**Kick-off: egg-shaped folding quadcopter**

Our customer is a toy importer that supplies two supermarket chains. It wants a pocket quadcopter that closes into an egg, sold as a gift item, 100,000 a year. The chains fix the shelf price and ask for a reduction every year, so we must leave here at 9 dollars ex works and have room to go lower.

**Use.** One press opens the egg and then switches it on. It closes again by hand, without tools, and closed it covers its propellers. A phone flies it over WiFi, with height hold and live 0.3 MP video. It is used indoors and will be gripped round the middle.

**Size and mass.** Closed, it stands upright in the chain's display tube, 56 mm inside diameter and 75 mm inside height. Flying mass stays under 45 g.

**Flight.** It runs from one 3.7 V lithium cell, draws about 9 W in hover and flies for 0.11 hours, about 6.5 minutes. It must still climb when the cell is nearly empty.

**Loads.** The press may reach 30 N. Each rotor mount must take 0.5 N upward. A fall on its top must not open it.

**Charging and safety.** It charges from any USB lead with a Micro-B plug, whose grip may measure 10.6 by 8.5 mm. It charges only between 5 and 45 °C, and a blocked rotor must cut the motors. EN 62115 for electric toys applies.

**Our shop.** We mould small toys and assemble them by hand. Our presses don't reliably fill a broad wall under 0.6 mm.

---

**Getting four rotors into one egg**

The tube decides the layout. Four fixed rotors inside a 56 mm circle can be at most 56/(1 + √2) = 23 mm across. I want about 34 mm, because for the same lift the ideal power rises as the diameter falls: 34/23 is nearly half as much again. So the rotors must fold out.

I make four strips of the egg's skin into arms, at 45, 135, 225 and 315 degrees. Hinged near the bottom, they would open close to the floor and strike it first in a tilted landing. Hinged near the top, at 56.2 mm, they open well above the floor, and the motors hang shaft down. To open, the arms swing up by 86 degrees. The rotor axes are about 81 mm apart on the diagonal and 57 mm between neighbours, so neighbouring blade tips pass more than 20 mm apart.

Folded, each motor lies level and points at the centre. From the axis outward I need half a 1.5 mm rod, 2.1 mm of air, a 4.5 mm hub, a 0.5 mm gap, a 1.05 mm cage floor and a 14 mm motor. That makes 22.9 mm, and the arm's skin closes it at 24.6 mm. This sets the egg at 50 mm across. The ellipsoid is 64 mm tall, cut flat at the base, and stands on four feet, 67.5 mm high in all. The upright blades reach 47.1 mm, 0.9 mm below the floor of a tub that holds the electronics.

The cell takes the rear lobe and the WiFi board and camera the front one, so they partly balance. The flight board lies under the cap.

**Lift from one small cell**

Geared motors would need gears, tools and length that neither the price nor the stack above allows. I use 6 mm brushed coreless motors with the propeller pressed on the shaft. They turn 19,000 rpm per volt, have 0.8 ohm and give 0.5 N mm per ampere. I take 12.5 g of lift for 0.5 N mm at 40,000 rpm. At 3.7 V, with 0.14 ohm shared and 0.08 ohm in each switch and its leads, the current is (3.7 − 2.1)/(0.8 + 0.08 + 4 × 0.14) = 1.1 A. About 0.1 A goes into the motor's own friction, and the rest gives the 0.5 N mm. Four rotors then lift 50 g.

My mass budget is 34 g, but the pieces with all leads add up to 38 g, so I check against 38. Hover then takes about 34,900 rpm and 0.38 N mm, and so about 0.85 A. Each motor needs 1.84 + 0.68 = 2.5 V, or 2.1 W. Four take 8.6 W, and the camera side adds 0.6 W, before losses in the wiring.

The cell is a 200 mAh pouch, 7.5 by 15 by 25 mm. It holds 0.74 Wh, which is 4.8 minutes to empty at 9.2 W. The full 0.11 hours would take 270 mAh before any reserve. There is no room for that between the folded rotors and the skin, and it would add mass. As drawn, the flight is too short. The display tube leaves 5 mm across and 7.5 mm in height, so the egg must grow to take a cell of at least 350 mAh. That adds about 4 g to the present cell's 5.2 g, and the draw rises from about 10 W with wiring losses to 10 × (42/38)^1.5 = 11.6 W, which takes 11.6 W × 0.11 h / 3.7 V = 345 mAh. That leaves no reserve and omits the larger shell's mass, so the cell's size must be worked out again with both. Whether a cell 1.75 times as large fits within the tube, and what it and the larger shell cost in lift, has to be worked out; if it doesn't fit, I must ask the buyer for a larger tube.

**Hinges that open and stay open**

A linkage that drives all four arms would add moving pieces and fitting work, which the price doesn't allow. Each arm gets its own torsion spring on a 1.2 by 14 mm dowel pin, giving about 5.3 N mm open and 9.7 N mm folded. Open, a bar at the arm's root lies on the slot's back wall, about 3 mm inboard of the pin. Thrust presses it harder onto that stop, so no lock is needed in flight. The 0.5 N load at 26 mm is 13 N mm; with the spring's 5.3 N mm, that puts about 6 N on the stop.

Downward, only the spring holds: 5.3/26 = 0.2 N at the rotor. A hard landing can dip an arm until its blades touch the shell. A lock would cure that, but it would have to be released for every closing. This stays open: before release I must find a stiffer spring, or a detent that a hand can still overcome.

**One press, in the right order**

A flat-topped button pushes a stainless rod down the axis to an acetal slider in the base. Four springy fingers on the slider hold the arms' hooks by 0.7 mm. The stroke is 1.4 mm: the hooks come free after 0.7 mm, and the power switch closes after about 1.1 mm, so the arms go first. On closing, each hook bends only its own finger, so the arms click shut one by one without the button. The user must first turn each blade in line with its arm. If a folded blade turns a little later, bevels on the slot walls' inner edges steer it back as the arm opens.

A coil spring returns the slider with 3.4 N. At full stroke the button's stem lands on the flight board, right over the rod's guide, so a hard press bypasses the latch. The stem's end has about 6 mm², so 30 N gives 5 MPa. The button's top is level with the rim of its hole, so a flat floor can't push it in.

**Pieces, leads and assembly**

At this volume the plastic pieces are moulded. Shells, cap, button, arms, cages and bezel are ABS. The skin of the shells and cap is 0.9 mm for low mass. One arm design serves all four places, 400,000 a year from one tool design. The propellers are nylon, at least 0.6 mm thick at the crest out to 14.5 mm radius, which is our press's limit for a broad wall. But they thin to 0.2 mm at the edges, so most of the outer blade is under that limit. It has to be thickened and its lift worked out again, unless a trial mould shows that it fills. There are two of each hand, with like ones on a diagonal, so their torques cancel.

The slots cut each shell into four soft lobes. Eight tabs on each shell reach 1.5 mm inside the other's skin, so both halves share a grip.

The flight board carries the inertial sensor, a barometer under foam for height hold, and a shunt that finds a blocked motor. The charger reads a thermistor on the cell. A Micro-B socket stands behind the button, under a recess 11.2 mm wide for the plug's grip. The recess's corners are rounded by only 0.3 mm, because at 2 mm they would catch a sharp-cornered grip by about 0.5 mm. Each motor's two leads run under a clip on the arm, slide through a notch below the hinge and end in a plug under the board.

Cell and WiFi board go into the upper shell first, held by foam pads. Each finished arm is lowered with its pin into a groove, where its own spring slides the pin under two lips. The board is plugged in above the shell and set down. The cap follows, with two screws from below; its pegs lock the pins. Then come camera, latch and lower shell, with two more screws. For service, the base screws open the egg and give access to the cell, the latch and the cap's screws.

**Check against the memo**

- Display tube: met as drawn, 67.5 mm high and about 51 mm deep over the bezel. The larger egg must be checked against it.
- Mass under 45 g: met as drawn, 38 g by adding up the pieces. The bigger cell makes it about 42 g before the shell grows, so it must be added up again.
- One press, closing by hand, covered propellers: met, with the blades lined up and the power switched off by a press first. If it is closed while on, the next press opens it but switches it off; the controller's program must prevent that.
- 3.7 V: met. About 9 W in hover: 9.2 W calculated before wiring losses, so probably nearer 10 W, a miss of about a tenth; to be tested. The bigger cell brings it to about 12 W, so I ask the buyer: may the draw go that high if the flight lasts?
- 0.11 hours: missed. I expect about 4 minutes.
- Climb on a low cell: 50 g against 38 g, 1.3 times, but only 1.2 times against the 42 g with the bigger cell. The lift per rotor is assumed, so to be tested.
- 30 N press: the stem holds, with 5 MPa against about 40 MPa for ABS. The tub's 1.2 mm floor and the feet are to be tested.
- 0.5 N at each rotor: met. The arm sees about 4 MPa, and the two lips over its pin about 3 N each, or some 12 MPa in bending, all well under the same 40 MPa.
- Fall on its top: a flat floor can't push the flush button in. Whether the shock itself frees an arm is to be tested.
- Grip: I estimate 0.4 mm of give at 10 N, to be tested.
- Video: met by the 0.3 MP module. Height hold: to be tested.
- Micro-B plug: as drawn, a grip of full size fits, even with sharp corners. At the recess's floor it has 0.25 mm of play on each side and 0.1 mm toward the button, and the 0.3 mm corners take none of that. But the socket can shift 0.1 mm in its slots and the board about 0.07 mm on its pegs, so at worst the grip catches: the recess must reach further toward the button. Charging limits and blocked-rotor cut-off: provided for, to be tested. EN 62115: to be tested.
- 9 dollars, with room to go lower: not costed; the pieces, tools and fitting work must be priced before release. Direct drive, one arm design, plain springs and moulded snaps serve it.

The model that follows still has the 200 mAh cell and the egg drawn round it. Flight time and hover power hold up its release, and so do the arms' weak hold in a hard landing, the thin blades, the plug's recess, the controller's program and the missing price.

design.py (build123d, millimetres) builds the pieces and their assembly, and ends with product, the parts list, where each made piece names the folder of its shop programs. Its other words: bodies: what moves as one, the first standing still; joins: how the copies of a body hold; joints: a tree, each at 0 in the pose drawn; after: joints that move first; flexible: thin and springy; stops: copies that meet at the end of a range; followers: pushed along until they touch; springs: their two ends; cables: drawn only; order: each copy with the way it comes from, and how far; show: about six seconds of the product at work; yearly: how many are made in a year; spec: the ratings, loads, sizes and flows of such a product; drives: what moves each axis; balances: it walks, flies, swims or balances. Part 1 of 2:

FILE: design.py
"""Folding egg quadcopter: four sprung arms fold into the skin of an egg; one button frees them and switches it on."""
import math
from functools import cache

from build123d import *


# ---- Egg. Heights are from the floor; u runs outward along an arm's slot and v across it.
EGG_R, EGG_H, WAIST = 25, 32, 36
SKIN, WALL, RIB = 0.9, 1.0, 0.9  # of the shells and cap, of the smaller pieces, of ribs
DRAFT, FINE_DRAFT = 1.0, 0.6
ROOT = 0.25  # ribs and bosses end this far under the skin
BASE_Z, CAP_Z, TOP_Z = 5.6, 57.7, WAIST + EGG_H
SEAM = 0.25
CRUSH, CRUSH_PLAY = 0.2, 0.04  # a pressed bore's four ribs are this tight, and its wall has play
BASE_RING_R, BASE_RING_H = 7.4, 0.5
MARK_U, MARK_D, MARK_H = 4.5, 1.2, 0.3  # pips under the base point to the arms that take the pipped B propellers
FRONT, REAR = 270, 90
ARMS = {"front left": (315, "A", 78), "front right": (225, "B", 98), "rear left": (45, "B", 108), "rear right": (135, "A", 72)}  # slot, propeller, its angle to the arm
SLOTS = [slot for slot, _, _ in ARMS.values()]

# ---- Slots and their crescent walls
SLOT_Z = 9.6
SLOT_HALF, SLOT_HALF_TOP, SLOT_HALF_LOW = 4.75, 4.5, 4.35
SLOT_EASE = 0.4  # the slots' outer edges are eased for the blades
UPPER_EDGE = [(19.3, WAIST), (18.5, 40), (16.7, 44), (14.3, 46.2), (12, 47.1)]
LOWER_EDGE = [(19.3, WAIST), (17.7, 30), (14.7, 23.5), (11.8, 18.3), (10.6, 16)]
GUARD_U = 13.4  # the rear lobe's walls reach further in: they seat the cell and keep the blades off it
BEVEL_V, BEVEL_RAKE = 5.35, 1.6  # the walls' inner edges are bevelled, and steer a blade that has turned back into its slot
STOP_U, STOP_V, STOP_Z = 12.9, 3.1, 12.3  # the folded arm's tip, and the ribs that it meets
OVERFOLD = 0.5  # degrees that an arm can be pushed in past flush, so that its catch has room to rise

# ---- Feet
FOOT_T = 1.3
FOOT_OUTER = [(17.5, 13), (16.3, 8), (15.6, 4.2), (16.1, 2.1), (17.2, 1.1), (18.5, 0.6)]
FOOT_INNER = [(14.7, 0), (13.6, 3.4), (11.3, 7.4)]

# ---- Hinge
HINGE_U, HINGE_Z, SWING = 15.3, 56.2, 86
PIN_D, PIN_L, PIN_HOLE = 1.2, 14, 1.4  # dowel pin to ISO 2338
SEAT_W, SEAT_V, SEAT_SLIDE = 1.25, PIN_L / 2 + 0.1, 0.85  # the pin is laid in this far inboard, and slides out under two lips
SEAT_MOUTH, SEAT_OUT = 1.5, HINGE_U + SEAT_W / 2
SEAT_IN = SEAT_OUT - SEAT_SLIDE - SEAT_MOUTH
KNUCKLE_R = PIN_HOLE / 2 + 1.15
COIL_WIRE, COIL_R, COIL_PITCH, COIL_TURNS, COIL_V, COIL_PRELOAD = 0.4, 1.15, 0.43, 12, -2.6, 105  # 5.3 N mm open, 9.7 folded
COIL_WALL_Z, COIL_ARM_Z = 51, 53.2  # where the spring's legs bear
NOTCH_Z, NOTCH_EDGE_Z = 60.65, 60.1
LINTEL_U = 13.2

# ---- Arm, as it lies folded in the slot along +X
ARM_HALF, ARM_HALF_ROOT, ARM_HALF_TIP = 4.4, 4.35, 4.1
ARM_DEPTH, ARM_TIP_Z, TIP_BLEND = 2.9, 9.9, 0.6
ARM_ROOT_Z, ROOT_CROWN, ROOT_BAR = 59.9, 0.2, 1.3  # a bar closes the root; open, it lies on the back wall, level with the pin
EDGE_RIB, EDGE_BLEND, RIB_DROP = 1.15, 0.3, 0.7  # the edge ribs deepen toward the root
HOOK_HALF, HOOK_U, HOOK_Z, LIP_Z = 2.5, 9.2, 11.9, 11.0
HOOK_LEAD_U, HOOK_LEAD_Z = 0.7, 0.8  # the lip's lead-in, which rides over the nose of the catch
GUSSET_U, GUSSET_Z = 11.8, 14.6
WINDOW_L, WINDOW_W, WINDOW_PITCH, CLIP_Z = 2.8, 2.2, 4.0, 50.2
CLIP_U, CLIP_T, CLIP_W = 20.0, 1.15, 1.6  # finger that holds the motor's leads
CLIP_LEAD_V, BARB_W, BARB_H = 0.5, 0.7, 0.5  # the leads lie between its post and a barb at its tip

# ---- Motor, sleeve and cage. Heights are along the motor's axis, from the can's front face.
MOTOR_U, MOTOR_Z = 8.9, 30.2
MOTOR_D, MOTOR_L, SHAFT_D, SHAFT_L = 6, 14, 0.8, 4.8  # 0614 coreless motor
MOTOR_SEAT, END_CAP = 2.9, 1.2
OUTLET_V, OUTLET_SLIT = 1.7, 1.35  # the leads leave the end cap's side by a nose, which runs in a slit of the sleeve
SLEEVE_R, SLEEVE_Z = MOTOR_D / 2 + WALL, 4.5
LUG_R, LUG_Z, LUG_PLAY = 4.5, 9.4, 0.25
STRAP_R, STRAP_T, STRAP_HALF, STRAP_Z = 4.1, 1.1, 2.1, 10.8
CAGE_FLOOR, CAGE_WINDOW_Z, CAGE_WINDOW_ANGLE, CAGE_HOLE, CAGE_BLEND = 1.05, 2.7, 58, 2.6, 0.5
CAGE_BORE_R, CAGE_Z = (MOTOR_D + CRUSH_PLAY) / 2, SLEEVE_Z - 0.2

# ---- Propeller. Rows: radius, then y and z of the leading and of the trailing edge, and the thickness at the crest.
HUB_D, HUB_L, HUB_GAP = 3.0, 4.5, 0.5
BLADE_T, BLADE_EDGE, CAMBER = 0.6, 0.2, 0.05  # the crest is the least wall that nylon fills
BLADE_FORM = [(-1, 0), (-0.75, 0.7), (0, 1), (0.75, 0.8), (1, 0)]  # the swell of a section, from the trailing to the leading edge
BLADE = [(0.8, 0.9, -0.7, -0.9, -2.2, 0.85), (3, 1.5, -0.5, -2.0, -2.6, 0.75), (6, 2.3, -0.4, -3.2, -2.8, 0.65), (9, 2.9, -0.4, -3.8, -2.7, BLADE_T),
         (12, 3.1, -0.45, -3.7, -2.3, BLADE_T), (14.5, 2.9, -0.5, -2.8, -1.75, BLADE_T), (16.1, 2.4, -0.55, -1.3, -1.25, 0.55), (16.9, 1.8, -0.65, 0.4, -0.9, 0.3)]
PIP_R, PIP_D = 10.5, 0.9  # a pip under each blade marks a B propeller

# ---- Tub, posts and screws (tapping screws of 1.4)
TUB_Z, TUB_T, TUB_U, TUB_EDGE = 48, 1.2, 11.5, 11.5
BACK_U = TUB_U + WALL
PLUG_WAY_W, PLUG_WAY_Y = 6, 6.8
LEAD_GAP, LEAD_D, LEAD_WAY_W, LEAD_WAY_Z = 0.56, 0.5, 1.3, 50.1
SCREW_D, SCREW_PILOT, SCREW_CLEAR, SCREW_WELL = 1.4, 1.1, 1.6, 3.0
BASE_SCREW_L, CAP_SCREW_L = 5, 6
POST_X, POST_D, POST_Z, POST_SOCKET = 9.5, 2.8, 18, 1.0
BOSS_D = SCREW_WELL + 2 * RIB
TOWER_U, TOWER_SLOTS = 7, (45, 225)
PEG_X, PEG_D, PEG_POST_D = 13.5, 1.0, 1.8
REST_U, REST_V, KEEPER_X, KEEPER_Y, KEEPER_D = 10.6, 5.15, 5.6, 9.9, 1.4  # rests below and keepers above take the charging plug's push and pull
TAB_ANGLE, UPPER_TAB_ANGLE, TAB_R, TAB_H = 20, 25, 22.8, 1.5  # each shell's tabs reach inside the other's skin

# ---- Button, rod and latch
BUTTON_R, BUTTON_PLAY, BUTTON_Z = 4.15, 0.2, 67.5  # its flat top is level with the rim of its hole
STROKE, OVERRUN = 1.4, 0.4  # the button's stem ends the stroke on the board, over the rod's guide; the slider has this much more room
FLANGE_R, FLANGE_Z, KEY_W, KEY_H = 5.0, 64.0, 1.0, 2.0
ROD_D, ROD_L, ROD_Z, ROD_GRIP, ROD_CHAMFER, ROD_PLAY, ROD_WAY = 1.5, 52, 14.4, 4, 0.3, 0.15, 1.9
SLIDER_Z, FINGER_T, FINGER_W, CUP_R = 9.8, 0.8, 2.6, 2.5
CATCH_U, CATCH_NOSE_U, CATCH_Z, CATCH_W = 10.25, 11.5, 11.7, 3.2
SPRING_D, SPRING_WIRE, SPRING_COILS, SPRING_FREE = 3.0, 0.35, 7, 9.8  # 3.4 N at rest, 4.3 N as the arms go
SPRING_Z = BASE_Z + WALL
SPRING_L = ROD_Z - WALL - SPRING_Z
GUIDE_R, GUIDE_Z, GUIDE_LEAD = 4.4, 14, 2  # their sloping tops centre the slider and turn its fingers into line

# ---- Camera
BEZEL_D, BEZEL_T, BEZEL_Y, LENS_D, PUPIL_D = 7.4, 1.0, 24.9, 2.9, 1.1
BEZEL_NOTCHES, SCALLOP_R, SCALLOP_IN, SCALLOP_DEPTH = 8, 1.15, 0.9, 0.5
NECK_D, BARREL_D, BARREL_L, CAMERA_W, CAMERA_T, CAMERA_Y = 5.9, 4.0, 1.45, 6.4, 2.5, 23.65

# ---- Cell and boards
CELL_W, CELL_T, CELL_L, CELL_R, CELL_HEAD = 15, 7.5, 25, 3.2, 2  # pouch 751525; its protection board is taped on top
CELL_Y, CELL_Z, CELL_RIB_PITCH = 13.85, WAIST - CELL_L / 2, 3
CELL_TOP = CELL_Z + CELL_L + CELL_HEAD
PAD_W, PAD_L, PAD_T, PAD_SQUEEZE, CELL_PAD_Z, WIFI_PAD_Z = 8, 8, 2, 0.65, 36.5, 40
PAD_FITTED = PAD_T - PAD_SQUEEZE
END_PAD_W, END_PAD_L, END_PAD_Y = 9, 5, 17.4
WIFI_W, WIFI_L, WIFI_T, WIFI_Y, WIFI_Z, WIFI_GRIP, WIFI_PLAY, WIFI_RIB_V = 14, 26, 0.8, 19, 22, 2.5, 0.4, 2.5
BOARD_R, BOARD_U, BOARD_T, BOARD_Z = 15, 11.9, 0.8, 58.6
BOARD_TOP = BOARD_Z + BOARD_T
STEM_Z = BOARD_TOP + STROKE
SWITCH_Y, SWITCH_BODY_H, SWITCH_H, SWITCH_TRAVEL, SWITCH_PRESSED = -4.1, 1.4, 2.3, 0.9, 0.6
BAROMETER_Y, BAROMETER_H, FOAM_W, FOAM_T, FOAM_CORNER = -9.3, 0.95, 4, 2, 0.8
# The lamps hang on cranked legs through the tub's floor, and show through all four slots
LAMP_D, LAMP_L, LAMP_Y, LAMP_Z, LAMP_PIN_Y, LAMP_PITCH, LAMP_HOLE = 3, 5.3, 9, 49, 6.7, 2.54, 0.8
# Sockets: ways, pitch, length, body behind and before the pins, height, pin hole
MOTOR_SOCKET = (2, 1.25, 4.25, 1.15, 2.05, 4.2, 0.5)  # Molex PicoBlade 53047-0210
CAMERA_SOCKET = (3, 1.25, 5.5, 1.15, 2.05, 4.2, 0.5)  # Molex PicoBlade 53047-0310
THERMISTOR_SOCKET = (2, 1.5, 4.5, 1.3, 2.2, 4.5, 0.73)  # JST ZH B2B-ZR
CELL_SOCKET = (2, 2.0, 5.6, 1.6, 2.0, 5.5, 1.1)
SOCKET_WALL, SOCKET_FLOOR, PLUG_PROUD = 0.45, 1.2, 1.4
MOTOR_SOCKET_X, MOTOR_SOCKET_Y, CAMERA_SOCKET_Y, CELL_SOCKET_Y = 10, 1.7, -11.8, 12.4
THERMISTOR_SLOT, THERMISTOR_U, THERMISTOR_V = 135, 8.2, -0.8
# Upright USB Micro-B socket, Molex 105133-0001: mouth, shell, and x, y and length of its legs' slots.
USB_Y, USB_W, USB_L, USB_H, USB_SHELL, USB_SLOT = 9.6, 6.9, 1.85, 4.9, 0.3, 0.5
USB_LEGS = [(-2.8, 1.075, 1.2), (2.8, 1.075, 1.2), (0, -1.075, 1.6)]
USB_OVERALL_W, USB_OVERALL_L, PORT_PLAY = 8, 3, 0.35  # the socket over its rim, and the room round it in the cap
GRIP_W, GRIP_T = 10.6, 8.5  # the largest overmould of a USB Micro-B plug, which the cap's recess takes
RECESS_W, RECESS_Y, RECESS_Z, RECESS_R = GRIP_W + 0.6, USB_Y - GRIP_T / 2 - 0.15, 65, 0.3

UP = (Align.CENTER, Align.CENTER, Align.MIN)
DOWN = (Align.CENTER, Align.CENTER, Align.MAX)
BEYOND = EGG_R + 2
MOTOR_PLANE = Plane(origin=(MOTOR_U, 0, MOTOR_Z), x_dir=(0, 0, -1), z_dir=(1, 0, 0))
OPENED = Pos(HINGE_U, 0, HINGE_Z) * Rot(0, -SWING, 0) * Pos(-HINGE_U, 0, -HINGE_Z)


def lean(depth, angle=DRAFT):
    return abs(depth) * math.tan(math.radians(angle))


def egg_u(z, inset=0.0, v=0.0):
    """How far out the skin, or a surface `inset` under it, lies at height z and v across."""
    return math.sqrt((EGG_R - inset) ** 2 * (1 - ((z - WAIST) / (EGG_H - inset)) ** 2) - v ** 2)


def polar(r, angle):
    return r * math.cos(math.radians(angle)), r * math.sin(math.radians(angle))


def level(z):
    return Plane.XY.offset(z)


def mirrored(half):
    """A section that is the same on both sides of v = 0."""
    return half + [(-v, z) for v, z in reversed(half)]


@cache
def egg(inset=0.0):
    with BuildPart() as solid:
        with BuildSketch(Plane.XZ.rotated((0, 0, 45))):
            with Locations((0, WAIST)):
                Ellipse(EGG_R - inset, EGG_H - inset)
            split(bisect_by=Plane.YZ)
        revolve(axis=Axis.Z)
    return solid.part


def layer(z0, z1):
    with BuildPart() as solid:
        with Locations((0, 0, z0)):
            Box(4 * EGG_R, 4 * EGG_R, z1 - z0, align=UP)
    return solid.part


def skin(z0, z1):
    """The egg's wall between two heights."""
    with BuildPart() as solid:
        add(egg())
        add(egg(SKIN), mode=Mode.SUBTRACT)
        add(layer(z0, z1), mode=Mode.INTERSECT)
    return solid.part


def boss(x, y, d, tip, root, angle=FINE_DRAFT):
    """A round boss or core pin that is d across at its tip and grows by its draft toward its root."""
    grown = d / 2 + lean(root - tip, angle)
    with BuildPart() as solid:
        with Locations((x, y, min(tip, root))):
            Cone(*((d / 2, grown) if tip < root else (grown, d / 2)), abs(root - tip), align=UP)
    return solid.part


def crush_ribs(d, mouth, floor):
    """Four sharp ribs along a bore for a smooth part of diameter d; they rise from the wall behind the mouth."""
    crest, foot, ramp = (d - CRUSH) / 2, d / 2 + 0.3, mouth + math.copysign(0.6, floor - mouth)
    with BuildPart() as rib:
        for z, tip in ((mouth, d / 2 + 0.15), (ramp, crest), (floor, crest)):
            with BuildSketch(level(z)):
                Polygon((tip, 0), (foot, -lean(foot - tip, 30)), (foot, lean(foot - tip, 30)), align=None)
        loft(ruled=True)
    return [Rot(0, 0, angle) * rib.part for angle in range(0, 360, 90)]


def along_u(section, u0, u1):
    """A section (v, z) drawn out along a slot."""
    with BuildPart() as solid:
        with BuildSketch(Plane.YZ.offset(u0)):
            Polygon(*section, align=None)
        extrude(amount=u1 - u0)
    return solid.part


def along_v(outline, v0, v1, rake=0):
    """An outline (u, z) drawn out across a slot; a list within it is a smooth curve. With a rake it runs outward from v1 on."""
    runs = [item if isinstance(item, list) else [item] for item in outline]
    with BuildPart() as solid:
        with BuildSketch(Plane.XZ.offset(-v1)):
            with BuildLine():
                for run, following in zip(runs, runs[1:] + runs[:1]):
                    if len(run) > 1:
                        Spline(*run)
                    Line(run[-1], following[0])
            make_face()
        extrude(amount=(v1 - v0) * math.hypot(1, rake), dir=Vector(rake, -1, 0).normalized())
    return solid.part


def web(outline, section):
    """An upright rib or wall: its outline seen from the side, and its drafted section."""
    with BuildPart() as solid:
        add(along_v(outline, -EGG_R, EGG_R))
        add(along_u(section, 0, BEYOND + 1), mode=Mode.INTERSECT)
    return solid.part


def rib_section(v, tip, root, thick=RIB):
    grown = thick / 2 + lean(root - tip, FINE_DRAFT)
    return [(v - thick / 2, tip), (v + thick / 2, tip), (v + grown, root), (v - grown, root)]


def slot_half(z):
    end, half = (CAP_Z, SLOT_HALF_TOP) if z > WAIST else (SLOT_Z, SLOT_HALF_LOW)
    return SLOT_HALF + (half - SLOT_HALF) * (z - WAIST) / (end - WAIST)


def slot_cut(end):
    """The slot through one shell's skin, from the waist to the height `end`."""
    start = WAIST - math.copysign(1, end - WAIST)
    half = [(SLOT_HALF + (slot_half(end) - SLOT_HALF) * (z - WAIST) / (end - WAIST), z) for z in (start, end)]
    return along_u(mirrored(half), TUB_U - 0.5, BEYOND)


def wall_back(z):
    return SLOT_HALF + RIB + lean(z - WAIST, FINE_DRAFT)


def slot_wall(edge, closing, end, bevel_end):
    """A wall that flanks a slot, from the waist to the height `end`; its inner edge is bevelled as far as `bevel_end`."""
    start, far_v = WAIST - math.copysign(1, end - WAIST), BEVEL_V + 1
    bevel = [(u - BEVEL_RAKE * (far_v - BEVEL_V), z) for u, z in edge]
    with BuildPart() as wall:
        add(web([edge, *closing], [(SLOT_HALF, WAIST), (wall_back(WAIST), WAIST), (wall_back(end), end), (slot_half(end), end)]))
        add(along_v([bevel, (bevel[-1][0] - 0.1, bevel_end), (0, bevel_end), (0, start), (bevel[0][0], start)], SLOT_HALF_LOW - 0.5, far_v, BEVEL_RAKE), mode=Mode.SUBTRACT)
    return wall.part


def slot_walls(edge, guard_edge, closing, end, bevel_end):
    """The eight walls; the two of the rear lobe have an edge of their own."""
    plain, guard = (slot_wall(line, closing, end, bevel_end) for line in (edge, guard_edge))
    walls = [(slot, side, guard if slot + 45 * side == REAR else plain) for slot in SLOTS for side in (1, -1)]
    return [Rot(0, 0, slot) * (wall if side > 0 else wall.mirror(Plane.XZ)) for slot, side, wall in walls]


def slot_eases(start, end):
    """What is taken off the outer edges of the eight slot walls between two heights."""
    with BuildPart() as ease:
        for z in (start + (end - start) * k / 6 for k in range(7)):
            near, far = slot_half(z) - SLOT_EASE, slot_half(z) + 2 * SLOT_EASE
            with BuildSketch(level(z)):
                Polygon((egg_u(z, 2 * SLOT_EASE, near), near), (egg_u(z, -SLOT_EASE, near), near), (egg_u(z, -SLOT_EASE, far), far), align=None)
        loft()
    return [Rot(0, 0, slot) * part for slot in SLOTS for part in (ease.part, ease.part.mirror(Plane.XZ))]


def seam(z):
    """The fine groove that marks a joint of the skin."""
    with BuildPart() as solid:
        with BuildSketch(Plane.XZ.rotated((0, 0, 45))):
            with Locations((egg_u(z), z)):
                RegularPolygon(SEAM, 4)
        revolve(axis=Axis.Z)
    return solid.part


def bezel_seat():
    with BuildPart() as solid:
        with BuildSketch(Plane.XZ.offset(CAMERA_Y - 0.5)):
            with Locations((0, WAIST)):
                Circle(NECK_D / 2 + 0.08)
        extrude(amount=BEYOND - CAMERA_Y)
    return solid.part


def pin_seat():
    """The groove in which a hinge pin is laid, with its lead-in. In the slot's walls it runs on outward to the pin's place."""
    floor, mouth, over, lip = HINGE_Z - SEAT_W / 2, CAP_Z - 0.3, CAP_Z + 0.3, SEAT_IN + SEAT_MOUTH
    inner_side = [(SEAT_IN - 0.5, over), (SEAT_IN - lean(mouth - floor), mouth), (SEAT_IN, floor)]
    with BuildPart() as solid:
        add(along_v([*inner_side, (lip, floor), (lip + lean(mouth - floor), mouth), (lip + 0.5, over)], -SEAT_V, SEAT_V))
        add(along_v([*inner_side, (SEAT_OUT, floor), (SEAT_OUT + lean(over - floor), over)], -wall_back(CAP_Z), wall_back(CAP_Z)))
    return solid.part


def pin_lip():
    """The block behind a slot's wall, under whose lip the spring pushes the end of the pin."""
    low, roof = HINGE_Z - SEAT_W / 2 - 0.2, HINGE_Z + SEAT_W / 2
    with BuildPart() as block:
        add(web([(SEAT_IN + 0.6, low), (BEYOND, low), (BEYOND, CAP_Z), (SEAT_IN + 0.55, CAP_Z)], rib_section(SEAT_V + RIB - 1.3, low, CAP_Z, 2.6)))
        add(along_v([(TUB_U, low - 1), (SEAT_OUT + 0.05, low - 1), (SEAT_OUT + 0.01, roof), (TUB_U, roof)], 0, SEAT_V), mode=Mode.SUBTRACT)
    return block.part


def back_wall_top():
    """The room over a slot's back wall, on which the open arm's root lies, and the notch by which the motor's leads pass it."""
    with BuildPart() as solid:
        add(along_u(mirrored([(slot_half(HINGE_Z) - 0.05, HINGE_Z), (slot_half(HINGE_Z), CAP_Z + 1)]), TUB_U - 0.5, BACK_U + 0.4))
        add(along_u(rib_section(0, LEAD_WAY_Z, CAP_Z, LEAD_WAY_W), TUB_U - 0.5, BACK_U + 0.4))
    return solid.part


def cell_stop(face, root):
    """A comb of ribs that takes the pad on one end of the cell."""
    inner = END_PAD_Y - END_PAD_L / 2
    back = inner - lean(root - face, FINE_DRAFT)
    with BuildPart() as comb:
        for k in (-1, 0, 1):
            add(web([(inner + 0.3, face), (BEYOND, face), (BEYOND, root), (inner + 0.3, root)], rib_section(k * CELL_RIB_PITCH, face, root)))
        add(web([(inner, face), (inner + RIB, face), (2 * inner + RIB - back, root), (back, root)], rib_section(0, face, root, 2 * CELL_RIB_PITCH + RIB)))
    return Rot(0, 0, REAR) * comb.part


def waist_tab():
    """A rib on the inside of the skin that rises past the waist, with a lead-in for the other shell's rim."""
    tab_out = EGG_R - SKIN - 0.12
    return web([(TAB_R - 0.2, WAIST - 11), (TAB_R, WAIST + TAB_H), (tab_out - 0.4, WAIST + TAB_H), (tab_out, WAIST + TAB_H - 0.5), (tab_out, WAIST),
                (EGG_R - SKIN / 2, WAIST), (EGG_R - SKIN / 2 - 0.3, WAIST - 6)], rib_section(0, WAIST + TAB_H, WAIST - 11))


def make_upper_shell():
    floor_top, wifi_top, camera_top = TUB_Z + TUB_T, WIFI_Z + WIFI_L + WIFI_PLAY, WAIST + CAMERA_W / 2 + 0.1
    (mid_wall, wall_low), sunk = UPPER_EDGE[-1], lean(CAP_Z - TUB_Z)
    cell_back, cell_stop_z = CELL_Y + CELL_T + PAD_FITTED, CELL_TOP + PAD_FITTED
    wifi_in, wifi_back = WIFI_Y - WIFI_T / 2, WIFI_Y + WIFI_T / 2 + PAD_FITTED
    with BuildPart() as inside:
        # Slot walls, back walls and the lips for the hinge pins
        add(slot_walls(UPPER_EDGE, [(GUARD_U, WAIST), (mid_wall, wall_low)], [(mid_wall, CAP_Z), (BEYOND, CAP_Z), (BEYOND, WAIST)], CAP_Z, wall_low + 0.1))
        back_wall = web([(TUB_U - sunk, TUB_Z), (BACK_U - sunk, TUB_Z), (BACK_U, CAP_Z), (TUB_U, CAP_Z)], mirrored([(wall_back(z), z) for z in (TUB_Z, CAP_Z)]))
        lip = pin_lip()
        add([Rot(0, 0, slot) * part for slot in SLOTS for part in (back_wall, lip, lip.mirror(Plane.XZ))])
        add(cell_stop(cell_stop_z, CAP_Z))
        for side in (1, -1):
            # Ribs behind the cell's pad, which presses the cell between its two walls
            add(Rot(0, 0, REAR) * web([(cell_back + 1.5, WAIST + 0.3), (cell_back + 0.06, WAIST + 2), (cell_back - 0.1, cell_stop_z), (BEYOND, cell_stop_z), (BEYOND, WAIST + 0.3)],
                                      rib_section(side * WIFI_RIB_V, WAIST, cell_stop_z)))
            # Forks that grip the WiFi board with its pad, and keep the camera square
            add(Rot(0, 0, FRONT) * web([(wifi_in - 1.3, WIFI_PAD_Z), (wifi_in - 0.5, WIFI_PAD_Z), (wifi_in - 0.08, WIFI_PAD_Z + 0.8), (wifi_in, wifi_top), (wifi_back - 0.05, wifi_top),
                                        (wifi_back + 0.05, camera_top + 1.2), (wifi_back + PAD_SQUEEZE + 0.2, camera_top), (BEYOND, camera_top), (BEYOND, CAP_Z), (wifi_in - 1.5, CAP_Z)],
                                       rib_section(side * WIFI_RIB_V, camera_top, CAP_Z)))
        add(egg(ROOT), mode=Mode.INTERSECT)
    with BuildPart() as shell:
        add(skin(WAIST, CAP_Z))
        add([Rot(0, 0, slot) * slot_cut(CAP_Z + 1) for slot in SLOTS], mode=Mode.SUBTRACT)
        add(inside.part)
        # Tabs that back the lower shell's lobes against a hand's grip
        tab = waist_tab().mirror(level(WAIST))
        add([Rot(0, 0, slot + 45 + side * UPPER_TAB_ANGLE) * tab for slot in SLOTS for side in (1, -1)])
        # Floor of the tub, open at front and rear for the lamps and leads
        with BuildSketch(level(TUB_Z)):
            Rectangle(2 * TUB_U + RIB, 2 * TUB_U + RIB, rotation=45)
            Rectangle(2 * TUB_EDGE, 2 * TUB_EDGE, mode=Mode.INTERSECT)
            SlotCenterToCenter(2 * PEG_X, PEG_POST_D + 0.4)
            with Locations((0, PLUG_WAY_Y + 3), (0, -PLUG_WAY_Y - 3)):
                RectangleRounded(PLUG_WAY_W, 6, 2, mode=Mode.SUBTRACT)
        extrude(amount=TUB_T)
        for side in (1, -1):
            # Posts for the base screws
            add(boss(side * POST_X, 0, POST_D, POST_Z, TUB_Z))
            add(boss(side * POST_X, 0, SCREW_PILOT, POST_Z + BASE_SCREW_L - 0.3, POST_Z), mode=Mode.SUBTRACT)
            # Pegs and rests for the board
            add([boss(side * PEG_X, 0, PEG_POST_D, BOARD_Z, floor_top), boss(side * PEG_X, 0, PEG_D, BOARD_TOP + 0.3, BOARD_Z)])
            rest = web([(REST_U - 0.1, TUB_Z), (TUB_U + 0.3, TUB_Z), (TUB_U + 0.3, BOARD_Z), (REST_U, BOARD_Z)], rib_section(side * REST_V, BOARD_Z, TUB_Z))
            add(Rot(0, 0, REAR - 45 * side) * rest)
        # Towers for the cap's screws
        for slot in TOWER_SLOTS:
            add(boss(*polar(TOWER_U, slot), BOSS_D, BOARD_Z, floor_top))
            add(boss(*polar(TOWER_U, slot), SCREW_WELL, BOARD_Z - WALL, TUB_Z), mode=Mode.SUBTRACT)
            add(boss(*polar(TOWER_U, slot), SCREW_CLEAR, BOARD_Z, BOARD_Z - WALL), mode=Mode.SUBTRACT)
        # Guide for the push rod; it backs the board where the button lands
        add(boss(0, 0, ROD_WAY + 2 * RIB, BOARD_Z, floor_top))
        add([boss(0, 0, ROD_WAY, BOARD_Z, TUB_Z), boss(0, 0, ROD_WAY + 0.1, TUB_Z + 0.6, TUB_Z, 45)], mode=Mode.SUBTRACT)
        add([Rot(0, 0, slot) * cut for slot in SLOTS for cut in (pin_seat(), back_wall_top())], mode=Mode.SUBTRACT)
        add(slot_eases(WAIST - 0.1, CAP_Z + 0.1), mode=Mode.SUBTRACT)
        add([bezel_seat(), seam(CAP_Z)], mode=Mode.SUBTRACT)
    return shell.part


def foot():
    toe, top = FOOT_OUTER[-1][0], FOOT_OUTER[0][1]
    with BuildPart() as solid:
        add(web([FOOT_OUTER, (toe, 0), FOOT_INNER, (FOOT_INNER[-1][0], top)], rib_section(0, 0, top, FOOT_T)))
        add(egg(SKIN / 2), mode=Mode.SUBTRACT)
    return solid.part


def make_lower_shell():
    heel, camera_rib_top, camera_back = LOWER_EDGE[-1], WAIST - 1, CAMERA_Y - CAMERA_T
    stop_u, notch_top, notch_half = STOP_U - lean(HINGE_Z - STOP_Z, OVERFOLD), WIFI_Z + WIFI_GRIP, WIFI_T / 2 + 0.1
    wifi_notch = [(WIFI_Y + u, z) for u, z in mirrored([(-notch_half - 0.55, notch_top), (-notch_half - 0.05, notch_top - 1), (-notch_half, WIFI_Z)])]
    with BuildPart() as inside:
        add(slot_walls(LOWER_EDGE, [(GUARD_U, WAIST), heel], [(heel[0] - 0.2, BASE_Z), (BEYOND, BASE_Z), (BEYOND, WAIST)], BASE_Z, STOP_Z))
        add(cell_stop(CELL_Z - PAD_FITTED, BASE_Z))
        for side in (1, -1):
            # Stops for the arms' tips
            stop = web([(stop_u - RIB, STOP_Z), (stop_u, STOP_Z), (stop_u, BASE_Z), (stop_u - RIB - 0.1, BASE_Z)], rib_section(side * (STOP_V + RIB), STOP_Z, BASE_Z, 2 * RIB))
            add([Rot(0, 0, slot) * stop for slot in SLOTS])
            # Cradle for the WiFi board and the camera
            add(Rot(0, 0, FRONT) * web([(WIFI_Y - 1.9, BASE_Z), (WIFI_Y - 1.7, notch_top), *wifi_notch, (camera_back - 0.5, notch_top),
                                        (camera_back, camera_rib_top), (BEYOND, camera_rib_top), (BEYOND, BASE_Z)],
                                       rib_section(side * (CAMERA_W + RIB + 0.2) / 2, camera_rib_top, BASE_Z)))
            add(boss(side * POST_X, 0, BOSS_D, POST_Z + POST_SOCKET, BASE_Z + 0.5))
        add(egg(ROOT), mode=Mode.INTERSECT)
    with BuildPart() as shell:
        add(skin(BASE_Z, WAIST))
        add([Rot(0, 0, slot) * slot_cut(SLOT_Z) for slot in SLOTS], mode=Mode.SUBTRACT)
        # Flat base with its ring
        with BuildPart():
            add(egg(ROOT))
            add(layer(BASE_Z, SPRING_Z), mode=Mode.INTERSECT)
        with BuildSketch(level(BASE_Z)):
            Circle(BASE_RING_R)
            Circle(BASE_RING_R - 1.4, mode=Mode.SUBTRACT)
        extrude(amount=-BASE_RING_H)
        fillet(shell.faces().sort_by(Axis.Z)[0].edges(), BASE_RING_H - 0.1)
        add([boss(*polar(MARK_U, slot), MARK_D, BASE_Z - MARK_H, BASE_Z, 30) for slot, hand, _ in ARMS.values() if hand == "B"])
        add(inside.part)
        one_foot = foot()
        add([Rot(0, 0, slot + 45) * one_foot for slot in SLOTS])
        # Tabs that locate the upper shell
        tab = waist_tab()
        add([Rot(0, 0, slot + 45 + side * TAB_ANGLE) * tab for slot in SLOTS for side in (1, -1)])
        # Seat for the latch spring, and four guides for the slider
        add(boss(0, 0, 2 * CUP_R + 0.6, SLIDER_Z - STROKE - OVERRUN, SPRING_Z))
        add(boss(0, 0, SPRING_D + 0.3, SPRING_Z, SLIDER_Z), mode=Mode.SUBTRACT)
        guide = web([(CUP_R + 0.1, SPRING_Z), (CUP_R + 0.17, GUIDE_Z - GUIDE_LEAD), (GUIDE_R - 0.6, GUIDE_Z), (GUIDE_R - 0.1, GUIDE_Z), (GUIDE_R, SPRING_Z)], rib_section(0, GUIDE_Z, SPRING_Z))
        add([Rot(0, 0, slot + 45) * guide for slot in SLOTS])
        # Wells for the base screws, and sockets for the posts
        for x in (POST_X, -POST_X):
            add([boss(x, 0, SCREW_WELL, POST_Z - WALL, BASE_Z - 1), boss(x, 0, SCREW_CLEAR, POST_Z, POST_Z - WALL),
                 boss(x, 0, POST_D + 0.1, POST_Z, POST_Z + POST_SOCKET, 8)], mode=Mode.SUBTRACT)
        add(slot_eases(WAIST + 0.1, STOP_Z), mode=Mode.SUBTRACT)
        add([bezel_seat(), seam(WAIST)], mode=Mode.SUBTRACT)
    return shell.part


def arm_notch():
    """The arched notch in the cap under which an arm's root turns."""
    low, high = (SLOT_HALF_TOP + 0.05, CAP_Z - 2), (SLOT_HALF_TOP - 0.02, NOTCH_EDGE_Z)
    with BuildPart() as solid:
        with BuildSketch(Plane.YZ.offset(TUB_U)):
            with BuildLine():
                Polyline(*mirrored([high, low]))
                ThreePointArc(high, (0, NOTCH_Z), (-high[0], high[1]))
            make_face()
        extrude(amount=EGG_R - TUB_U)
    return solid.part


def button_hole():
    return boss(0, 0, 2 * (BUTTON_R + BUTTON_PLAY), TOP_Z + 1, FLANGE_Z - 1)


def charge_port():
    """The hole that the charging socket stands in."""
    with BuildPart() as solid:
        with BuildSketch(level(BOARD_TOP + 2)):
            with Locations((0, USB_Y)):
                RectangleRounded(USB_OVERALL_W + 2 * PORT_PLAY, USB_OVERALL_L + 2 * PORT_PLAY, 0.5)
        extrude(amount=RECESS_Z - BOARD_TOP - 2, taper=DRAFT)
    return solid.part


def plug_recess(grown=0.0):
    """The flat that is sunk into the cap's rear for the grip of the charging plug."""
    with BuildPart() as solid:
        with BuildSketch(level(TOP_Z)):
            with Locations((0, RECESS_Y - grown)):
                RectangleRounded(RECESS_W + 2 * grown, 12, RECESS_R + grown, align=(Align.CENTER, Align.MIN))
        extrude(amount=RECESS_Z - grown - TOP_Z, taper=DRAFT)
    return solid.part


def make_cap():
    pin_top, pin_in, wall_v = HINGE_Z + PIN_D / 2 + 0.02, HINGE_U - PIN_D / 2 - 0.02, SLOT_HALF_TOP + 0.1
    with BuildPart() as inside:
        # Collar for the button, bosses for the screws, keepers for the board and the floor of the recess
        add(boss(0, 0, 2 * (BUTTON_R + BUTTON_PLAY + WALL), FLANGE_Z, TOP_Z))
        add([boss(*polar(TOWER_U, slot), 2.2 * SCREW_D, BOARD_TOP, TOP_Z) for slot in TOWER_SLOTS])
        add([Rot(0, 0, slot) * along_u(rib_section(0, FLANGE_Z, TOP_Z, 2 * SCREW_D), BUTTON_R, TOWER_U) for slot in TOWER_SLOTS])  # webs join the bosses to the collar
        add([boss(x, KEEPER_Y, KEEPER_D, BOARD_TOP, TOP_Z) for x in (KEEPER_X, -KEEPER_X)])
        add(plug_recess(RECESS_Z - FLANGE_Z))
        # Pads that back the lips over the pins
        for side in (1, -1):
            pad = web([(SEAT_IN, CAP_Z), (EGG_R, CAP_Z), (EGG_R, TOP_Z), (SEAT_IN - 0.2, TOP_Z)], rib_section(side * (SEAT_V - 1.5), CAP_Z, TOP_Z, 3))
            add([Rot(0, 0, slot) * pad for slot in SLOTS])
        # Lintels over the notches, for an arm that is forced past its stop
        lintel = web([(LINTEL_U, NOTCH_EDGE_Z - 0.3), (EGG_R, NOTCH_EDGE_Z - 0.3), (EGG_R, TOP_Z), (LINTEL_U - 0.15, TOP_Z)], rib_section(0, CAP_Z, TOP_Z, 2 * (SLOT_HALF_TOP + 1.5)))
        add([Rot(0, 0, slot) * lintel for slot in SLOTS])
        add(egg(SKIN / 2), mode=Mode.INTERSECT)
    with BuildPart() as peg:
        # It fills the groove behind the hinge pin, and bears on the pin beside the lip
        add(along_v([(SEAT_IN + 0.05, CAP_Z), (SEAT_IN + 0.1, HINGE_Z - 0.4), (pin_in - 0.15, HINGE_Z - 0.4), (pin_in, HINGE_Z), (pin_in + 0.05, CAP_Z)], wall_v, SEAT_V - 0.15))
        add(along_v([(pin_in - 0.3, CAP_Z), (pin_in - 0.3, pin_top), (SEAT_OUT - 0.15, pin_top), (SEAT_OUT - 0.1, CAP_Z)], wall_v, wall_back(CAP_Z) - 0.1))
    with BuildPart() as cap:
        add(skin(CAP_Z, TOP_Z + 1))
        add(inside.part)
        add([Rot(0, 0, slot) * part for slot in SLOTS for part in (peg.part, peg.part.mirror(Plane.XZ))])
        add([Rot(0, 0, slot) * arm_notch() for slot in SLOTS], mode=Mode.SUBTRACT)
        add(button_hole(), mode=Mode.SUBTRACT)
        add([plug_recess(), charge_port()], mode=Mode.SUBTRACT)
        # Keyway and pilot holes
        add(along_u(rib_section(0, FLANGE_Z + KEY_H + 0.1, FLANGE_Z, KEY_W + 0.4), BUTTON_R - 1, BUTTON_R + 1.6), mode=Mode.SUBTRACT)
        add([boss(*polar(TOWER_U, slot), SCREW_PILOT, BOARD_Z - WALL + CAP_SCREW_L + 0.8, BOARD_TOP) for slot in TOWER_SLOTS], mode=Mode.SUBTRACT)
    return cap.part


def make_button():
    flange_low, roof = FLANGE_Z - RIB, ROD_Z + ROD_L
    with BuildPart() as button:
        add(boss(0, 0, 2 * BUTTON_R, BUTTON_Z, FLANGE_Z))
        fillet(button.edges().sort_by(Axis.Z)[-1], 0.25)
        with BuildSketch(level(BUTTON_Z)):
            Circle(2.5)
            Circle(1.9, mode=Mode.SUBTRACT)
            with Locations((0, 2)):
                Rectangle(2, 2, mode=Mode.SUBTRACT)
            with Locations((0, 1.3)):
                SlotOverall(3.2, 0.6, rotation=90)
        extrude(amount=-0.15, mode=Mode.SUBTRACT)
        # Flange, key, stem with a socket for the rod, and pin for the switch
        with Locations((0, 0, FLANGE_Z)):
            Cylinder(FLANGE_R, RIB, align=DOWN)
        add(along_u(rib_section(0, FLANGE_Z + KEY_H, FLANGE_Z, KEY_W), BUTTON_R - 0.5, FLANGE_R - 0.1))
        add(boss(0, 0, 2 * (BUTTON_R - RIB), roof, flange_low), mode=Mode.SUBTRACT)
        add(boss(0, 0, ROD_D + ROD_PLAY + 2 * WALL, STEM_Z, roof))
        add([boss(0, 0, ROD_D + ROD_PLAY, roof, STEM_Z), boss(0, 0, ROD_D + ROD_PLAY, STEM_Z + 0.35, STEM_Z, 45)], mode=Mode.SUBTRACT)
        add(boss(0, SWITCH_Y, 1.5, BOARD_TOP + SWITCH_H + STROKE - SWITCH_PRESSED, flange_low))
    return button.part


def make_latch_slider():
    """Its fingers lie along X and Y."""
    finger_top, nose = SLIDER_Z + FINGER_T, CATCH_NOSE_U
    with BuildPart() as finger:
        add(along_v([(CUP_R - 0.7, SLIDER_Z), (nose - 1.25, SLIDER_Z), (nose, finger_top), (nose, finger_top + 0.35), (CATCH_U + 0.5, CATCH_Z), (CATCH_U, CATCH_Z),
                     (CATCH_U, finger_top), (CUP_R - 0.7, finger_top)], -CATCH_W, CATCH_W))
        with BuildSketch(level(SLIDER_Z - 1)):
            Polygon(*[(u, v) for v, u in mirrored([(FINGER_W / 2, 0), (FINGER_W / 2, CATCH_U - 2.5), (CATCH_W / 2, CATCH_U - 0.5), (CATCH_W / 2, nose + 1)])], align=None)
        extrude(amount=5, mode=Mode.INTERSECT)
    with BuildPart() as slider:
        # Cup for the spring and socket for the rod
        with BuildSketch(Plane.XZ):
            Polygon((0, SLIDER_Z), (CUP_R, SLIDER_Z), (CUP_R, finger_top), (CUP_R - lean(ROD_Z - finger_top, FINE_DRAFT), ROD_Z), (0, ROD_Z), align=None)
        revolve(axis=Axis.Z)
        add(boss(0, 0, ROD_D + ROD_PLAY + 2 * RIB, ROD_Z + ROD_GRIP, ROD_Z))
        with PolarLocations(0, 4):
            add(finger.part)
        add(boss(0, 0, SPRING_D + 0.2, SPRING_Z + SPRING_L, SLIDER_Z), mode=Mode.SUBTRACT)
        with Locations((0, 0, ROD_Z + ROD_GRIP)):
            CounterSinkHole((ROD_D + ROD_PLAY) / 2, ROD_D / 2 + 0.3, ROD_GRIP, 90)
        add(crush_ribs(ROD_D, ROD_Z + ROD_GRIP - 0.3, ROD_Z))
    return slider.part


def arm_plan(channel=False):
    """The width of the arm, or of the channel between its edge ribs, drafted along X."""
    halves, sign = [(ARM_HALF_TIP, ARM_TIP_Z - 1), (ARM_HALF, MOTOR_Z), (ARM_HALF_ROOT, ARM_ROOT_Z - ROOT_CROWN - channel * ROOT_BAR)], 1
    if channel:
        halves, sign = [(v - EDGE_RIB - lean(EGG_R - egg_u(z), 2 * FINE_DRAFT), z) for v, z in halves], -1
    with BuildPart() as solid:
        for u in (EGG_R + 0.5, HOOK_U - 0.5):
            right = [(v - sign * lean(EGG_R - u, FINE_DRAFT), z) for v, z in halves]
            left = [(-v, z) for v, z in right]
            with BuildSketch(Plane.YZ.offset(u)):
                with BuildLine():
                    ThreePointArc(*right)
                    ThreePointArc(right[-1], (0, right[-1][1] + ROOT_CROWN), left[-1])
                    ThreePointArc(*left)
                    Line(left[0], right[0])
                make_face()
        loft(ruled=True)
    return solid.part


def arm_windows():
    """The three windows in the arm's back, through which the mould forms the clip's finger and the two lugs."""
    with BuildPart() as solid:
        for z, u in ((CLIP_Z, CLIP_U), (MOTOR_Z + WINDOW_PITCH, MOTOR_U + LUG_Z), (MOTOR_Z - WINDOW_PITCH, MOTOR_U + LUG_Z)):
            with BuildSketch(Plane.YZ.offset(BEYOND)):
                with Locations((0, z)):
                    Rectangle(WINDOW_W + 0.1, WINDOW_L + 0.1)
            extrude(amount=u - BEYOND, taper=FINE_DRAFT)
    return solid.part


def hook_way():
    """The notch in the arm's tip, through which the mould forms the hook's catching face."""
    face = HOOK_U + RIB
    with BuildPart() as solid:
        with BuildSketch(Plane.YZ.offset(BEYOND)):
            with Locations((0, HOOK_Z + lean(BEYOND - face))):
                Rectangle(2 * (HOOK_HALF + lean(BEYOND - face) + 0.05), 6, align=(Align.CENTER, Align.MAX))
        extrude(amount=face - BEYOND, taper=DRAFT)
    return solid.part


def pin_hole():
    with BuildPart() as solid:
        with Locations((HINGE_U, 0, HINGE_Z)):
            Cylinder(PIN_HOLE / 2, 4 * ARM_HALF, rotation=(90, 0, 0))
    return solid.part


def make_arm():
    hook_top, far, reach = HOOK_Z + WALL, EGG_R - MOTOR_U + 1, 8
    stop_u = lambda z: HINGE_U - (z - HINGE_Z) / math.tan(math.radians(SWING))
    with BuildPart() as channel:
        add(arm_plan(channel=True))
        add(egg(WALL), mode=Mode.INTERSECT)
        add(along_v([(0, hook_top - lean(HOOK_U)), (BEYOND, hook_top + lean(BEYOND - HOOK_U)), (BEYOND, TOP_Z), (0, TOP_Z)], -reach, reach), mode=Mode.INTERSECT)
    with BuildPart() as knuckles:
        top, under = (HINGE_U, HINGE_Z + KNUCKLE_R), (HINGE_U + polar(KNUCKLE_R, 240)[0], HINGE_Z + polar(KNUCKLE_R, 240)[1])
        with BuildSketch(Plane.XZ):
            with BuildLine():
                ThreePointArc(top, (HINGE_U - KNUCKLE_R, HINGE_Z), under)
                Polyline(under, (under[0] + reach, under[1] - lean(reach, 30)), (under[0] + reach, top[1] + lean(reach)), top)
            make_face()
        extrude(amount=reach, both=True)
        add(egg(WALL / 2), mode=Mode.INTERSECT)
    with BuildPart() as hook:
        hook_root = egg_u(HOOK_Z, WALL / 2, HOOK_HALF)
        add(along_v([(HOOK_U, hook_top), (HOOK_U, LIP_Z + HOOK_LEAD_Z), (HOOK_U + HOOK_LEAD_U, LIP_Z), (HOOK_U + RIB, LIP_Z), (HOOK_U + RIB, HOOK_Z - 0.2), (hook_root, HOOK_Z - 0.2),
                     (hook_root, hook_top + lean(hook_root - HOOK_U))], -reach, reach))
        with BuildSketch(level(ARM_TIP_Z)):
            Polygon(*[(u, v) for v, u in mirrored([(HOOK_HALF + lean(u - HOOK_U, FINE_DRAFT), u) for u in (HOOK_U, BEYOND)])], align=None)
        extrude(amount=reach, mode=Mode.INTERSECT)
        add(along_v([(GUSSET_U, hook_top - 0.2), (GUSSET_U + 0.3, hook_top + 0.6), *[(egg_u(z, WALL / 2), z) for z in (GUSSET_Z, hook_top - 0.2)]], -RIB / 2, RIB / 2))
    with BuildPart() as sleeve:
        add(boss(0, 0, 2 * SLEEVE_R, SLEEVE_Z, far))
        # Ribs along the sleeve; the four at its ends guide the cage's straps
        for side in (1, -1):
            add(Rot(0, 0, 90 * side) * web([(SLEEVE_R - 0.5, SLEEVE_Z), (SLEEVE_R, SLEEVE_Z), (SLEEVE_R + 0.18, SLEEVE_Z + 0.6), (SLEEVE_R + 0.3, far), (SLEEVE_R - 0.5, far)], rib_section(0, SLEEVE_Z, far)))
            guide = web([(1.5, SLEEVE_Z), (STRAP_R - 0.5, SLEEVE_Z), (STRAP_R + 0.1, SLEEVE_Z + 1.4), (STRAP_R + 0.25, far), (1.5, far)], rib_section(side * (STRAP_HALF + 0.9), SLEEVE_Z, far, EDGE_RIB))
            add([guide, Rot(0, 0, 180) * guide])
        lug = along_v([(SLEEVE_R - 0.5, SLEEVE_Z), (SLEEVE_R + 0.2, SLEEVE_Z), (SLEEVE_R + 0.25, LUG_Z - 1.6), (LUG_R, LUG_Z - 0.6), (LUG_R, LUG_Z), (SLEEVE_R - 0.5, LUG_Z)], -RIB, RIB)
        add([lug, Rot(0, 0, 180) * lug])
    with BuildPart() as mount:
        add(MOTOR_PLANE * sleeve.part)
        add(egg(WALL / 2), mode=Mode.INTERSECT)
    with BuildPart() as bore:
        seat_r, seat_z = (MOTOR_D + CRUSH_PLAY) / 2, MOTOR_L - MOTOR_SEAT
        mouth_r = seat_r + lean(seat_z - SLEEVE_Z, FINE_DRAFT)
        with BuildSketch(Plane.XZ):
            Polygon((0, SLEEVE_Z), (mouth_r + 0.25, SLEEVE_Z), (mouth_r, SLEEVE_Z + 0.4), (seat_r, seat_z), (seat_r, MOTOR_L), (0, MOTOR_L), align=None)
        revolve(axis=Axis.Z)
        add([Rot(0, 0, 30) * rib for rib in crush_ribs(MOTOR_D, SLEEVE_Z + 0.5, MOTOR_L)], mode=Mode.SUBTRACT)
        add(along_u(rib_section(OUTLET_V, MOTOR_L, SLEEVE_Z - 1, OUTLET_SLIT), -STRAP_R - 0.6, -1.7))
    with BuildPart() as tip_blends:
        with BuildSketch(Plane.YZ):
            with Locations((0, ARM_TIP_Z)):
                Rectangle(reach * 2, 2 * TIP_BLEND)
            with Locations((0, ARM_TIP_Z - 0.05)):
                RectangleRounded(2 * ARM_HALF_TIP + 0.1, reach, TIP_BLEND + 0.3, align=(Align.CENTER, Align.MIN), mode=Mode.SUBTRACT)
        extrude(amount=BEYOND)
    with BuildPart() as arm:
        # A strip of the egg's skin with a rib along each edge
        add(egg())
        add(Pos(0, 0, -RIB_DROP) * egg(ARM_DEPTH), mode=Mode.SUBTRACT)
        add(along_v([(STOP_U, ARM_TIP_Z), (BEYOND, ARM_TIP_Z), (BEYOND, NOTCH_Z), (stop_u(NOTCH_Z), NOTCH_Z), (stop_u(HINGE_Z - 1), HINGE_Z - 1),
                     (STOP_U, HINGE_Z - 1)], -reach, reach), mode=Mode.INTERSECT)
        add(knuckles.part)
        add(arm_plan(), mode=Mode.INTERSECT)
        back = arm.faces().sort_by_distance((EGG_R + 1, 0, WAIST))[0]
        fillet(back.edges().sort_by(SortBy.LENGTH)[-2:], EDGE_BLEND)
        add([channel.part, tip_blends.part], mode=Mode.SUBTRACT)
        # Hook, with its gusset
        add(hook.part)
        add(hook_way(), mode=Mode.SUBTRACT)
        # Clip for the leads; its post stands on the side of the motor's outlet, toward which they pull
        post_v, finger_l = (WINDOW_W + CLIP_T) / 2, WINDOW_W + 0.3
        with BuildSketch(Plane.YZ.offset(CLIP_U - CLIP_T)):
            with Locations((post_v, CLIP_Z)):
                Rectangle(CLIP_T, CLIP_W)
        extrude(amount=egg_u(CLIP_Z, WALL / 2) - CLIP_U + CLIP_T)
        with BuildSketch(Plane.YZ.offset(CLIP_U - CLIP_T)):
            with Locations((post_v, CLIP_Z)):
                Rectangle(finger_l, CLIP_W, align=(Align.MAX, Align.CENTER))
        extrude(amount=CLIP_T)
        # Motor sleeve
        add(mount.part)
        add(MOTOR_PLANE * bore.part, mode=Mode.SUBTRACT)
        add(arm_windows(), mode=Mode.SUBTRACT)
        add(pin_hole(), mode=Mode.SUBTRACT)
        # Barb at the clip's tip
        with BuildSketch(Plane.YZ.offset(CLIP_U)):
            with Locations((post_v - finger_l + BARB_W / 2, CLIP_Z)):
                Rectangle(BARB_W, CLIP_W)
        extrude(amount=BARB_H, taper=5 * DRAFT)
    return arm.part

def make_motor_cage():
    top, out = CAGE_Z, STRAP_R + STRAP_T
    with BuildPart() as strap:
        add(web([(CAGE_BORE_R, CAGE_WINDOW_Z + 0.1), (SLEEVE_R - 0.2, CAGE_WINDOW_Z + 0.1), (out, top - 0.2), (out + 0.15, STRAP_Z), (STRAP_R + 0.4, STRAP_Z), (STRAP_R + 0.07, STRAP_Z - 0.4),
                 (STRAP_R, top), (CAGE_BORE_R, top)], rib_section(0, CAGE_WINDOW_Z, STRAP_Z, 2 * STRAP_HALF)))
        add(along_u(rib_section(0, LUG_Z + LUG_PLAY, 0, 2 * (STRAP_HALF - STRAP_T)), 0, 2 * out), mode=Mode.SUBTRACT)
    with BuildPart() as cage:
        add(boss(0, 0, 2 * SLEEVE_R, -CAGE_FLOOR, top))
        fillet(cage.edges().sort_by(Axis.Z)[0], CAGE_BLEND)
        # Four windows with round corners; for the mould they are open through the floor's rim
        with BuildSketch(level(-CAGE_FLOOR)):
            for k in range(4):
                Polygon((0, 0), *[polar(2 * SLEEVE_R, 45 + 90 * k + side * CAGE_WINDOW_ANGLE / 2) for side in (-1, 1)], align=None)
            Circle(CAGE_BORE_R - 0.1, mode=Mode.SUBTRACT)
        extrude(amount=CAGE_WINDOW_Z + CAGE_FLOOR, mode=Mode.SUBTRACT)
        add(boss(0, 0, 2 * CAGE_BORE_R, 0, top), mode=Mode.SUBTRACT)
        fillet(cage.edges().filter_by(GeomType.LINE).filter_by_position(Axis.Z, CAGE_WINDOW_Z - 0.01, CAGE_WINDOW_Z + 0.01), CAGE_BLEND)
        add([strap.part, Rot(0, 0, 180) * strap.part])
        add([boss(0, 0, 2 * CAGE_BORE_R, 0, top), boss(0, 0, CAGE_HOLE, -CAGE_FLOOR, 0)], mode=Mode.SUBTRACT)
        add(crush_ribs(MOTOR_D, top - 0.1, 0))
    return cage.part


def camber_point(row, hand, place):
    """A point (y, z) in the middle of a blade's section, from -1 at the trailing to 1 at the leading edge; hand is 1 for anticlockwise."""
    _, lead_y, lead_z, trail_y, trail_z, _ = row
    share = (1 + place) / 2
    return Vector(hand * (trail_y + share * (lead_y - trail_y)), trail_z + share * (lead_z - trail_z) + CAMBER * (lead_y - trail_y) * (1 - place ** 2))


def propeller(hand):
    with BuildPart() as blade:
        for row in BLADE:
            chord = camber_point(row, hand, 1) - camber_point(row, hand, -1)
            halves = [(place, (BLADE_EDGE + swell * (row[-1] - BLADE_EDGE)) / 2 * chord.length / abs(chord.X)) for place, swell in BLADE_FORM]
            faces = [[camber_point(row, hand, place) + (0, side * half) for place, half in halves] for side in (1, -1)]
            with BuildSketch(Plane.YZ.offset(row[0])):
                with BuildLine():
                    Spline(*faces[0])
                    Line(faces[0][-1], faces[1][-1])
                    Spline(*faces[1][::-1])
                    Line(faces[1][0], faces[0][0])
                make_face()
        loft()
        if hand > 0:
            add(boss(PIP_R, 0, PIP_D, -1.7, -1.05, 10))
    with BuildPart() as prop:
        with BuildSketch(Plane.YZ):
            with BuildLine():
                Polyline((0, -HUB_L), (0, 0), (HUB_D / 2, 0), (HUB_D / 2, HUB_D / 2 - HUB_L))
                RadiusArc((HUB_D / 2, HUB_D / 2 - HUB_L), (0, -HUB_L), HUB_D / 2)
            make_face()
        revolve(axis=Axis.Z)
        with PolarLocations(0, 2):
            add(blade.part)
        # The shaft bottoms in the bore, which takes the thrust and sets the hub's gap
        depth = SHAFT_L - CAGE_FLOOR - HUB_GAP
        CounterSinkHole((SHAFT_D + CRUSH_PLAY) / 2, SHAFT_D / 2 + 0.2, depth, 90)
        add(crush_ribs(SHAFT_D, -0.2, -depth))
    return prop.part


def make_propeller_a():
    """Turns clockwise, seen from above."""
    return propeller(-1)


def make_propeller_b():
    """Turns anticlockwise, seen from above."""
    return propeller(1)


def make_bezel():
    """Its axis is Z; its head stands on z = 0."""
    neck = BEZEL_Y - CAMERA_Y
    with BuildPart() as bezel:
        with BuildSketch(Plane.XZ):
            Polygon((BARREL_D / 2 + 0.3, -neck), (NECK_D / 2, -neck), (NECK_D / 2, 0), (BEZEL_D / 2, 0), (BEZEL_D / 2, BEZEL_T - 0.45), (BEZEL_D / 2 - 0.45, BEZEL_T),
                    (LENS_D / 2 + 0.1, BEZEL_T), (LENS_D / 2 - 0.15, BARREL_L - neck + 0.02), (BARREL_D / 2 + 0.03, BARREL_L - neck + 0.02), (BARREL_D / 2 + 0.03, 0.3 - neck), align=None)
        revolve(axis=Axis.Z)
        with BuildSketch(level(BEZEL_T)):
            with PolarLocations(BEZEL_D / 2 - SCALLOP_IN + SCALLOP_R, BEZEL_NOTCHES, start_angle=180 / BEZEL_NOTCHES):
                Circle(SCALLOP_R)
        extrude(amount=-SCALLOP_DEPTH, mode=Mode.SUBTRACT)
    return bezel.part


def make_push_rod():
    with BuildPart() as rod:
        Cylinder(ROD_D / 2, ROD_L, align=UP)
        chamfer(rod.edges().filter_by(GeomType.CIRCLE), ROD_CHAMFER)
    return rod.part


def coil_legs():
    """For the leg on the back wall and the leg under the arm: the angle at which it leaves the coil, and its length."""
    wall_tip = Vector(BACK_U - lean(CAP_Z - COIL_WALL_Z) + COIL_WIRE / 2, 0, COIL_WALL_Z)
    arm_tip = (OPENED * Pos(egg_u(COIL_ARM_Z, WALL + COIL_WIRE / 2, COIL_V + COIL_TURNS * COIL_PITCH + 0.3), 0, COIL_ARM_Z)).position
    legs = []
    for tip, way in ((wall_tip, -1), (arm_tip, 1)):
        u, z = tip.X - HINGE_U, tip.Z - HINGE_Z
        length = math.sqrt(u * u + z * z - COIL_R ** 2)
        legs.append((math.degrees(math.atan2(z, u) + way * math.atan2(length, COIL_R)) % 360, length))
    return legs


def coil_path():
    """The centre line of an arm's spring, about the hinge's axis as Y."""
    (start, wall_leg), (end, arm_leg) = coil_legs()
    turns = COIL_TURNS + (start - end) / 360
    across = Plane(origin=(0, COIL_V, 0), x_dir=(polar(1, start)[0], 0, polar(1, start)[1]), z_dir=(0, 1, 0))
    coil = across * Edge.make_helix(COIL_PITCH, turns * COIL_PITCH, COIL_R)
    return [Edge.make_line(coil @ 0 - (coil % 0) * wall_leg, coil @ 0), coil, Edge.make_line(coil @ 1, coil @ 1 + (coil % 1) * arm_leg)]


def make_arm_spring():
    edges = coil_path()
    with BuildPart() as spring:
        with BuildSketch(Plane(edges[0] @ 0, z_dir=edges[0] % 0)):
            Circle(COIL_WIRE / 2)
        sweep(path=Wire(edges))
    return spring.part


def make_latch_spring():
    with BuildPart() as spring:
        Cylinder(SPRING_D / 2, SPRING_L, align=UP)
        Cylinder(SPRING_D / 2 - SPRING_WIRE, SPRING_L, align=UP, mode=Mode.SUBTRACT)
    return spring.part


def under_board(x, y, turn):
    return Pos(x, y, BOARD_Z) * Rot(0, 0, turn) * Rot(0, 180, 0)


def socket_pins(socket, place):
    """Where a socket's pins lie in the board, from pin 1 on."""
    ways, pitch, *_ = socket
    return [tuple((place * Pos((k - (ways - 1) / 2) * pitch, 0)).position)[:2] for k in range(ways)]


def lamp_pins(side):
    return [(x, side * LAMP_PIN_Y) for x in (-side * LAMP_PITCH / 2, side * LAMP_PITCH / 2)]


def on_slot(slot, u, v):
    place = (Rot(0, 0, slot) * Pos(u, v)).position
    return place.X, place.Y


QUADRANT = {name: [math.copysign(1, c) for c in polar(1, slot)] for name, (slot, _, _) in ARMS.items()}
MOTOR_SOCKET_AT = {name: under_board(x * MOTOR_SOCKET_X, y * MOTOR_SOCKET_Y, 90 - 90 * y) for name, (x, y) in QUADRANT.items()}
CELL_SOCKET_AT, CAMERA_SOCKET_AT = under_board(0, CELL_SOCKET_Y, 0), under_board(0, CAMERA_SOCKET_Y, 180)
THERMISTOR_SOCKET_AT = under_board(*on_slot(THERMISTOR_SLOT, THERMISTOR_U, THERMISTOR_V), THERMISTOR_SLOT - 90)
BOARD_HOLES = [(0, 0, ROD_D + 0.5), *[(*polar(TOWER_U, slot), SCREW_CLEAR) for slot in TOWER_SLOTS], *[(x, 0, PEG_D + 0.15) for x in (PEG_X, -PEG_X)]]


def board_outline():
    with BuildSketch() as outline:
        Circle(BOARD_R)
        Rectangle(2 * BOARD_U, 2 * BOARD_U, rotation=45, mode=Mode.INTERSECT)
    return outline.sketch
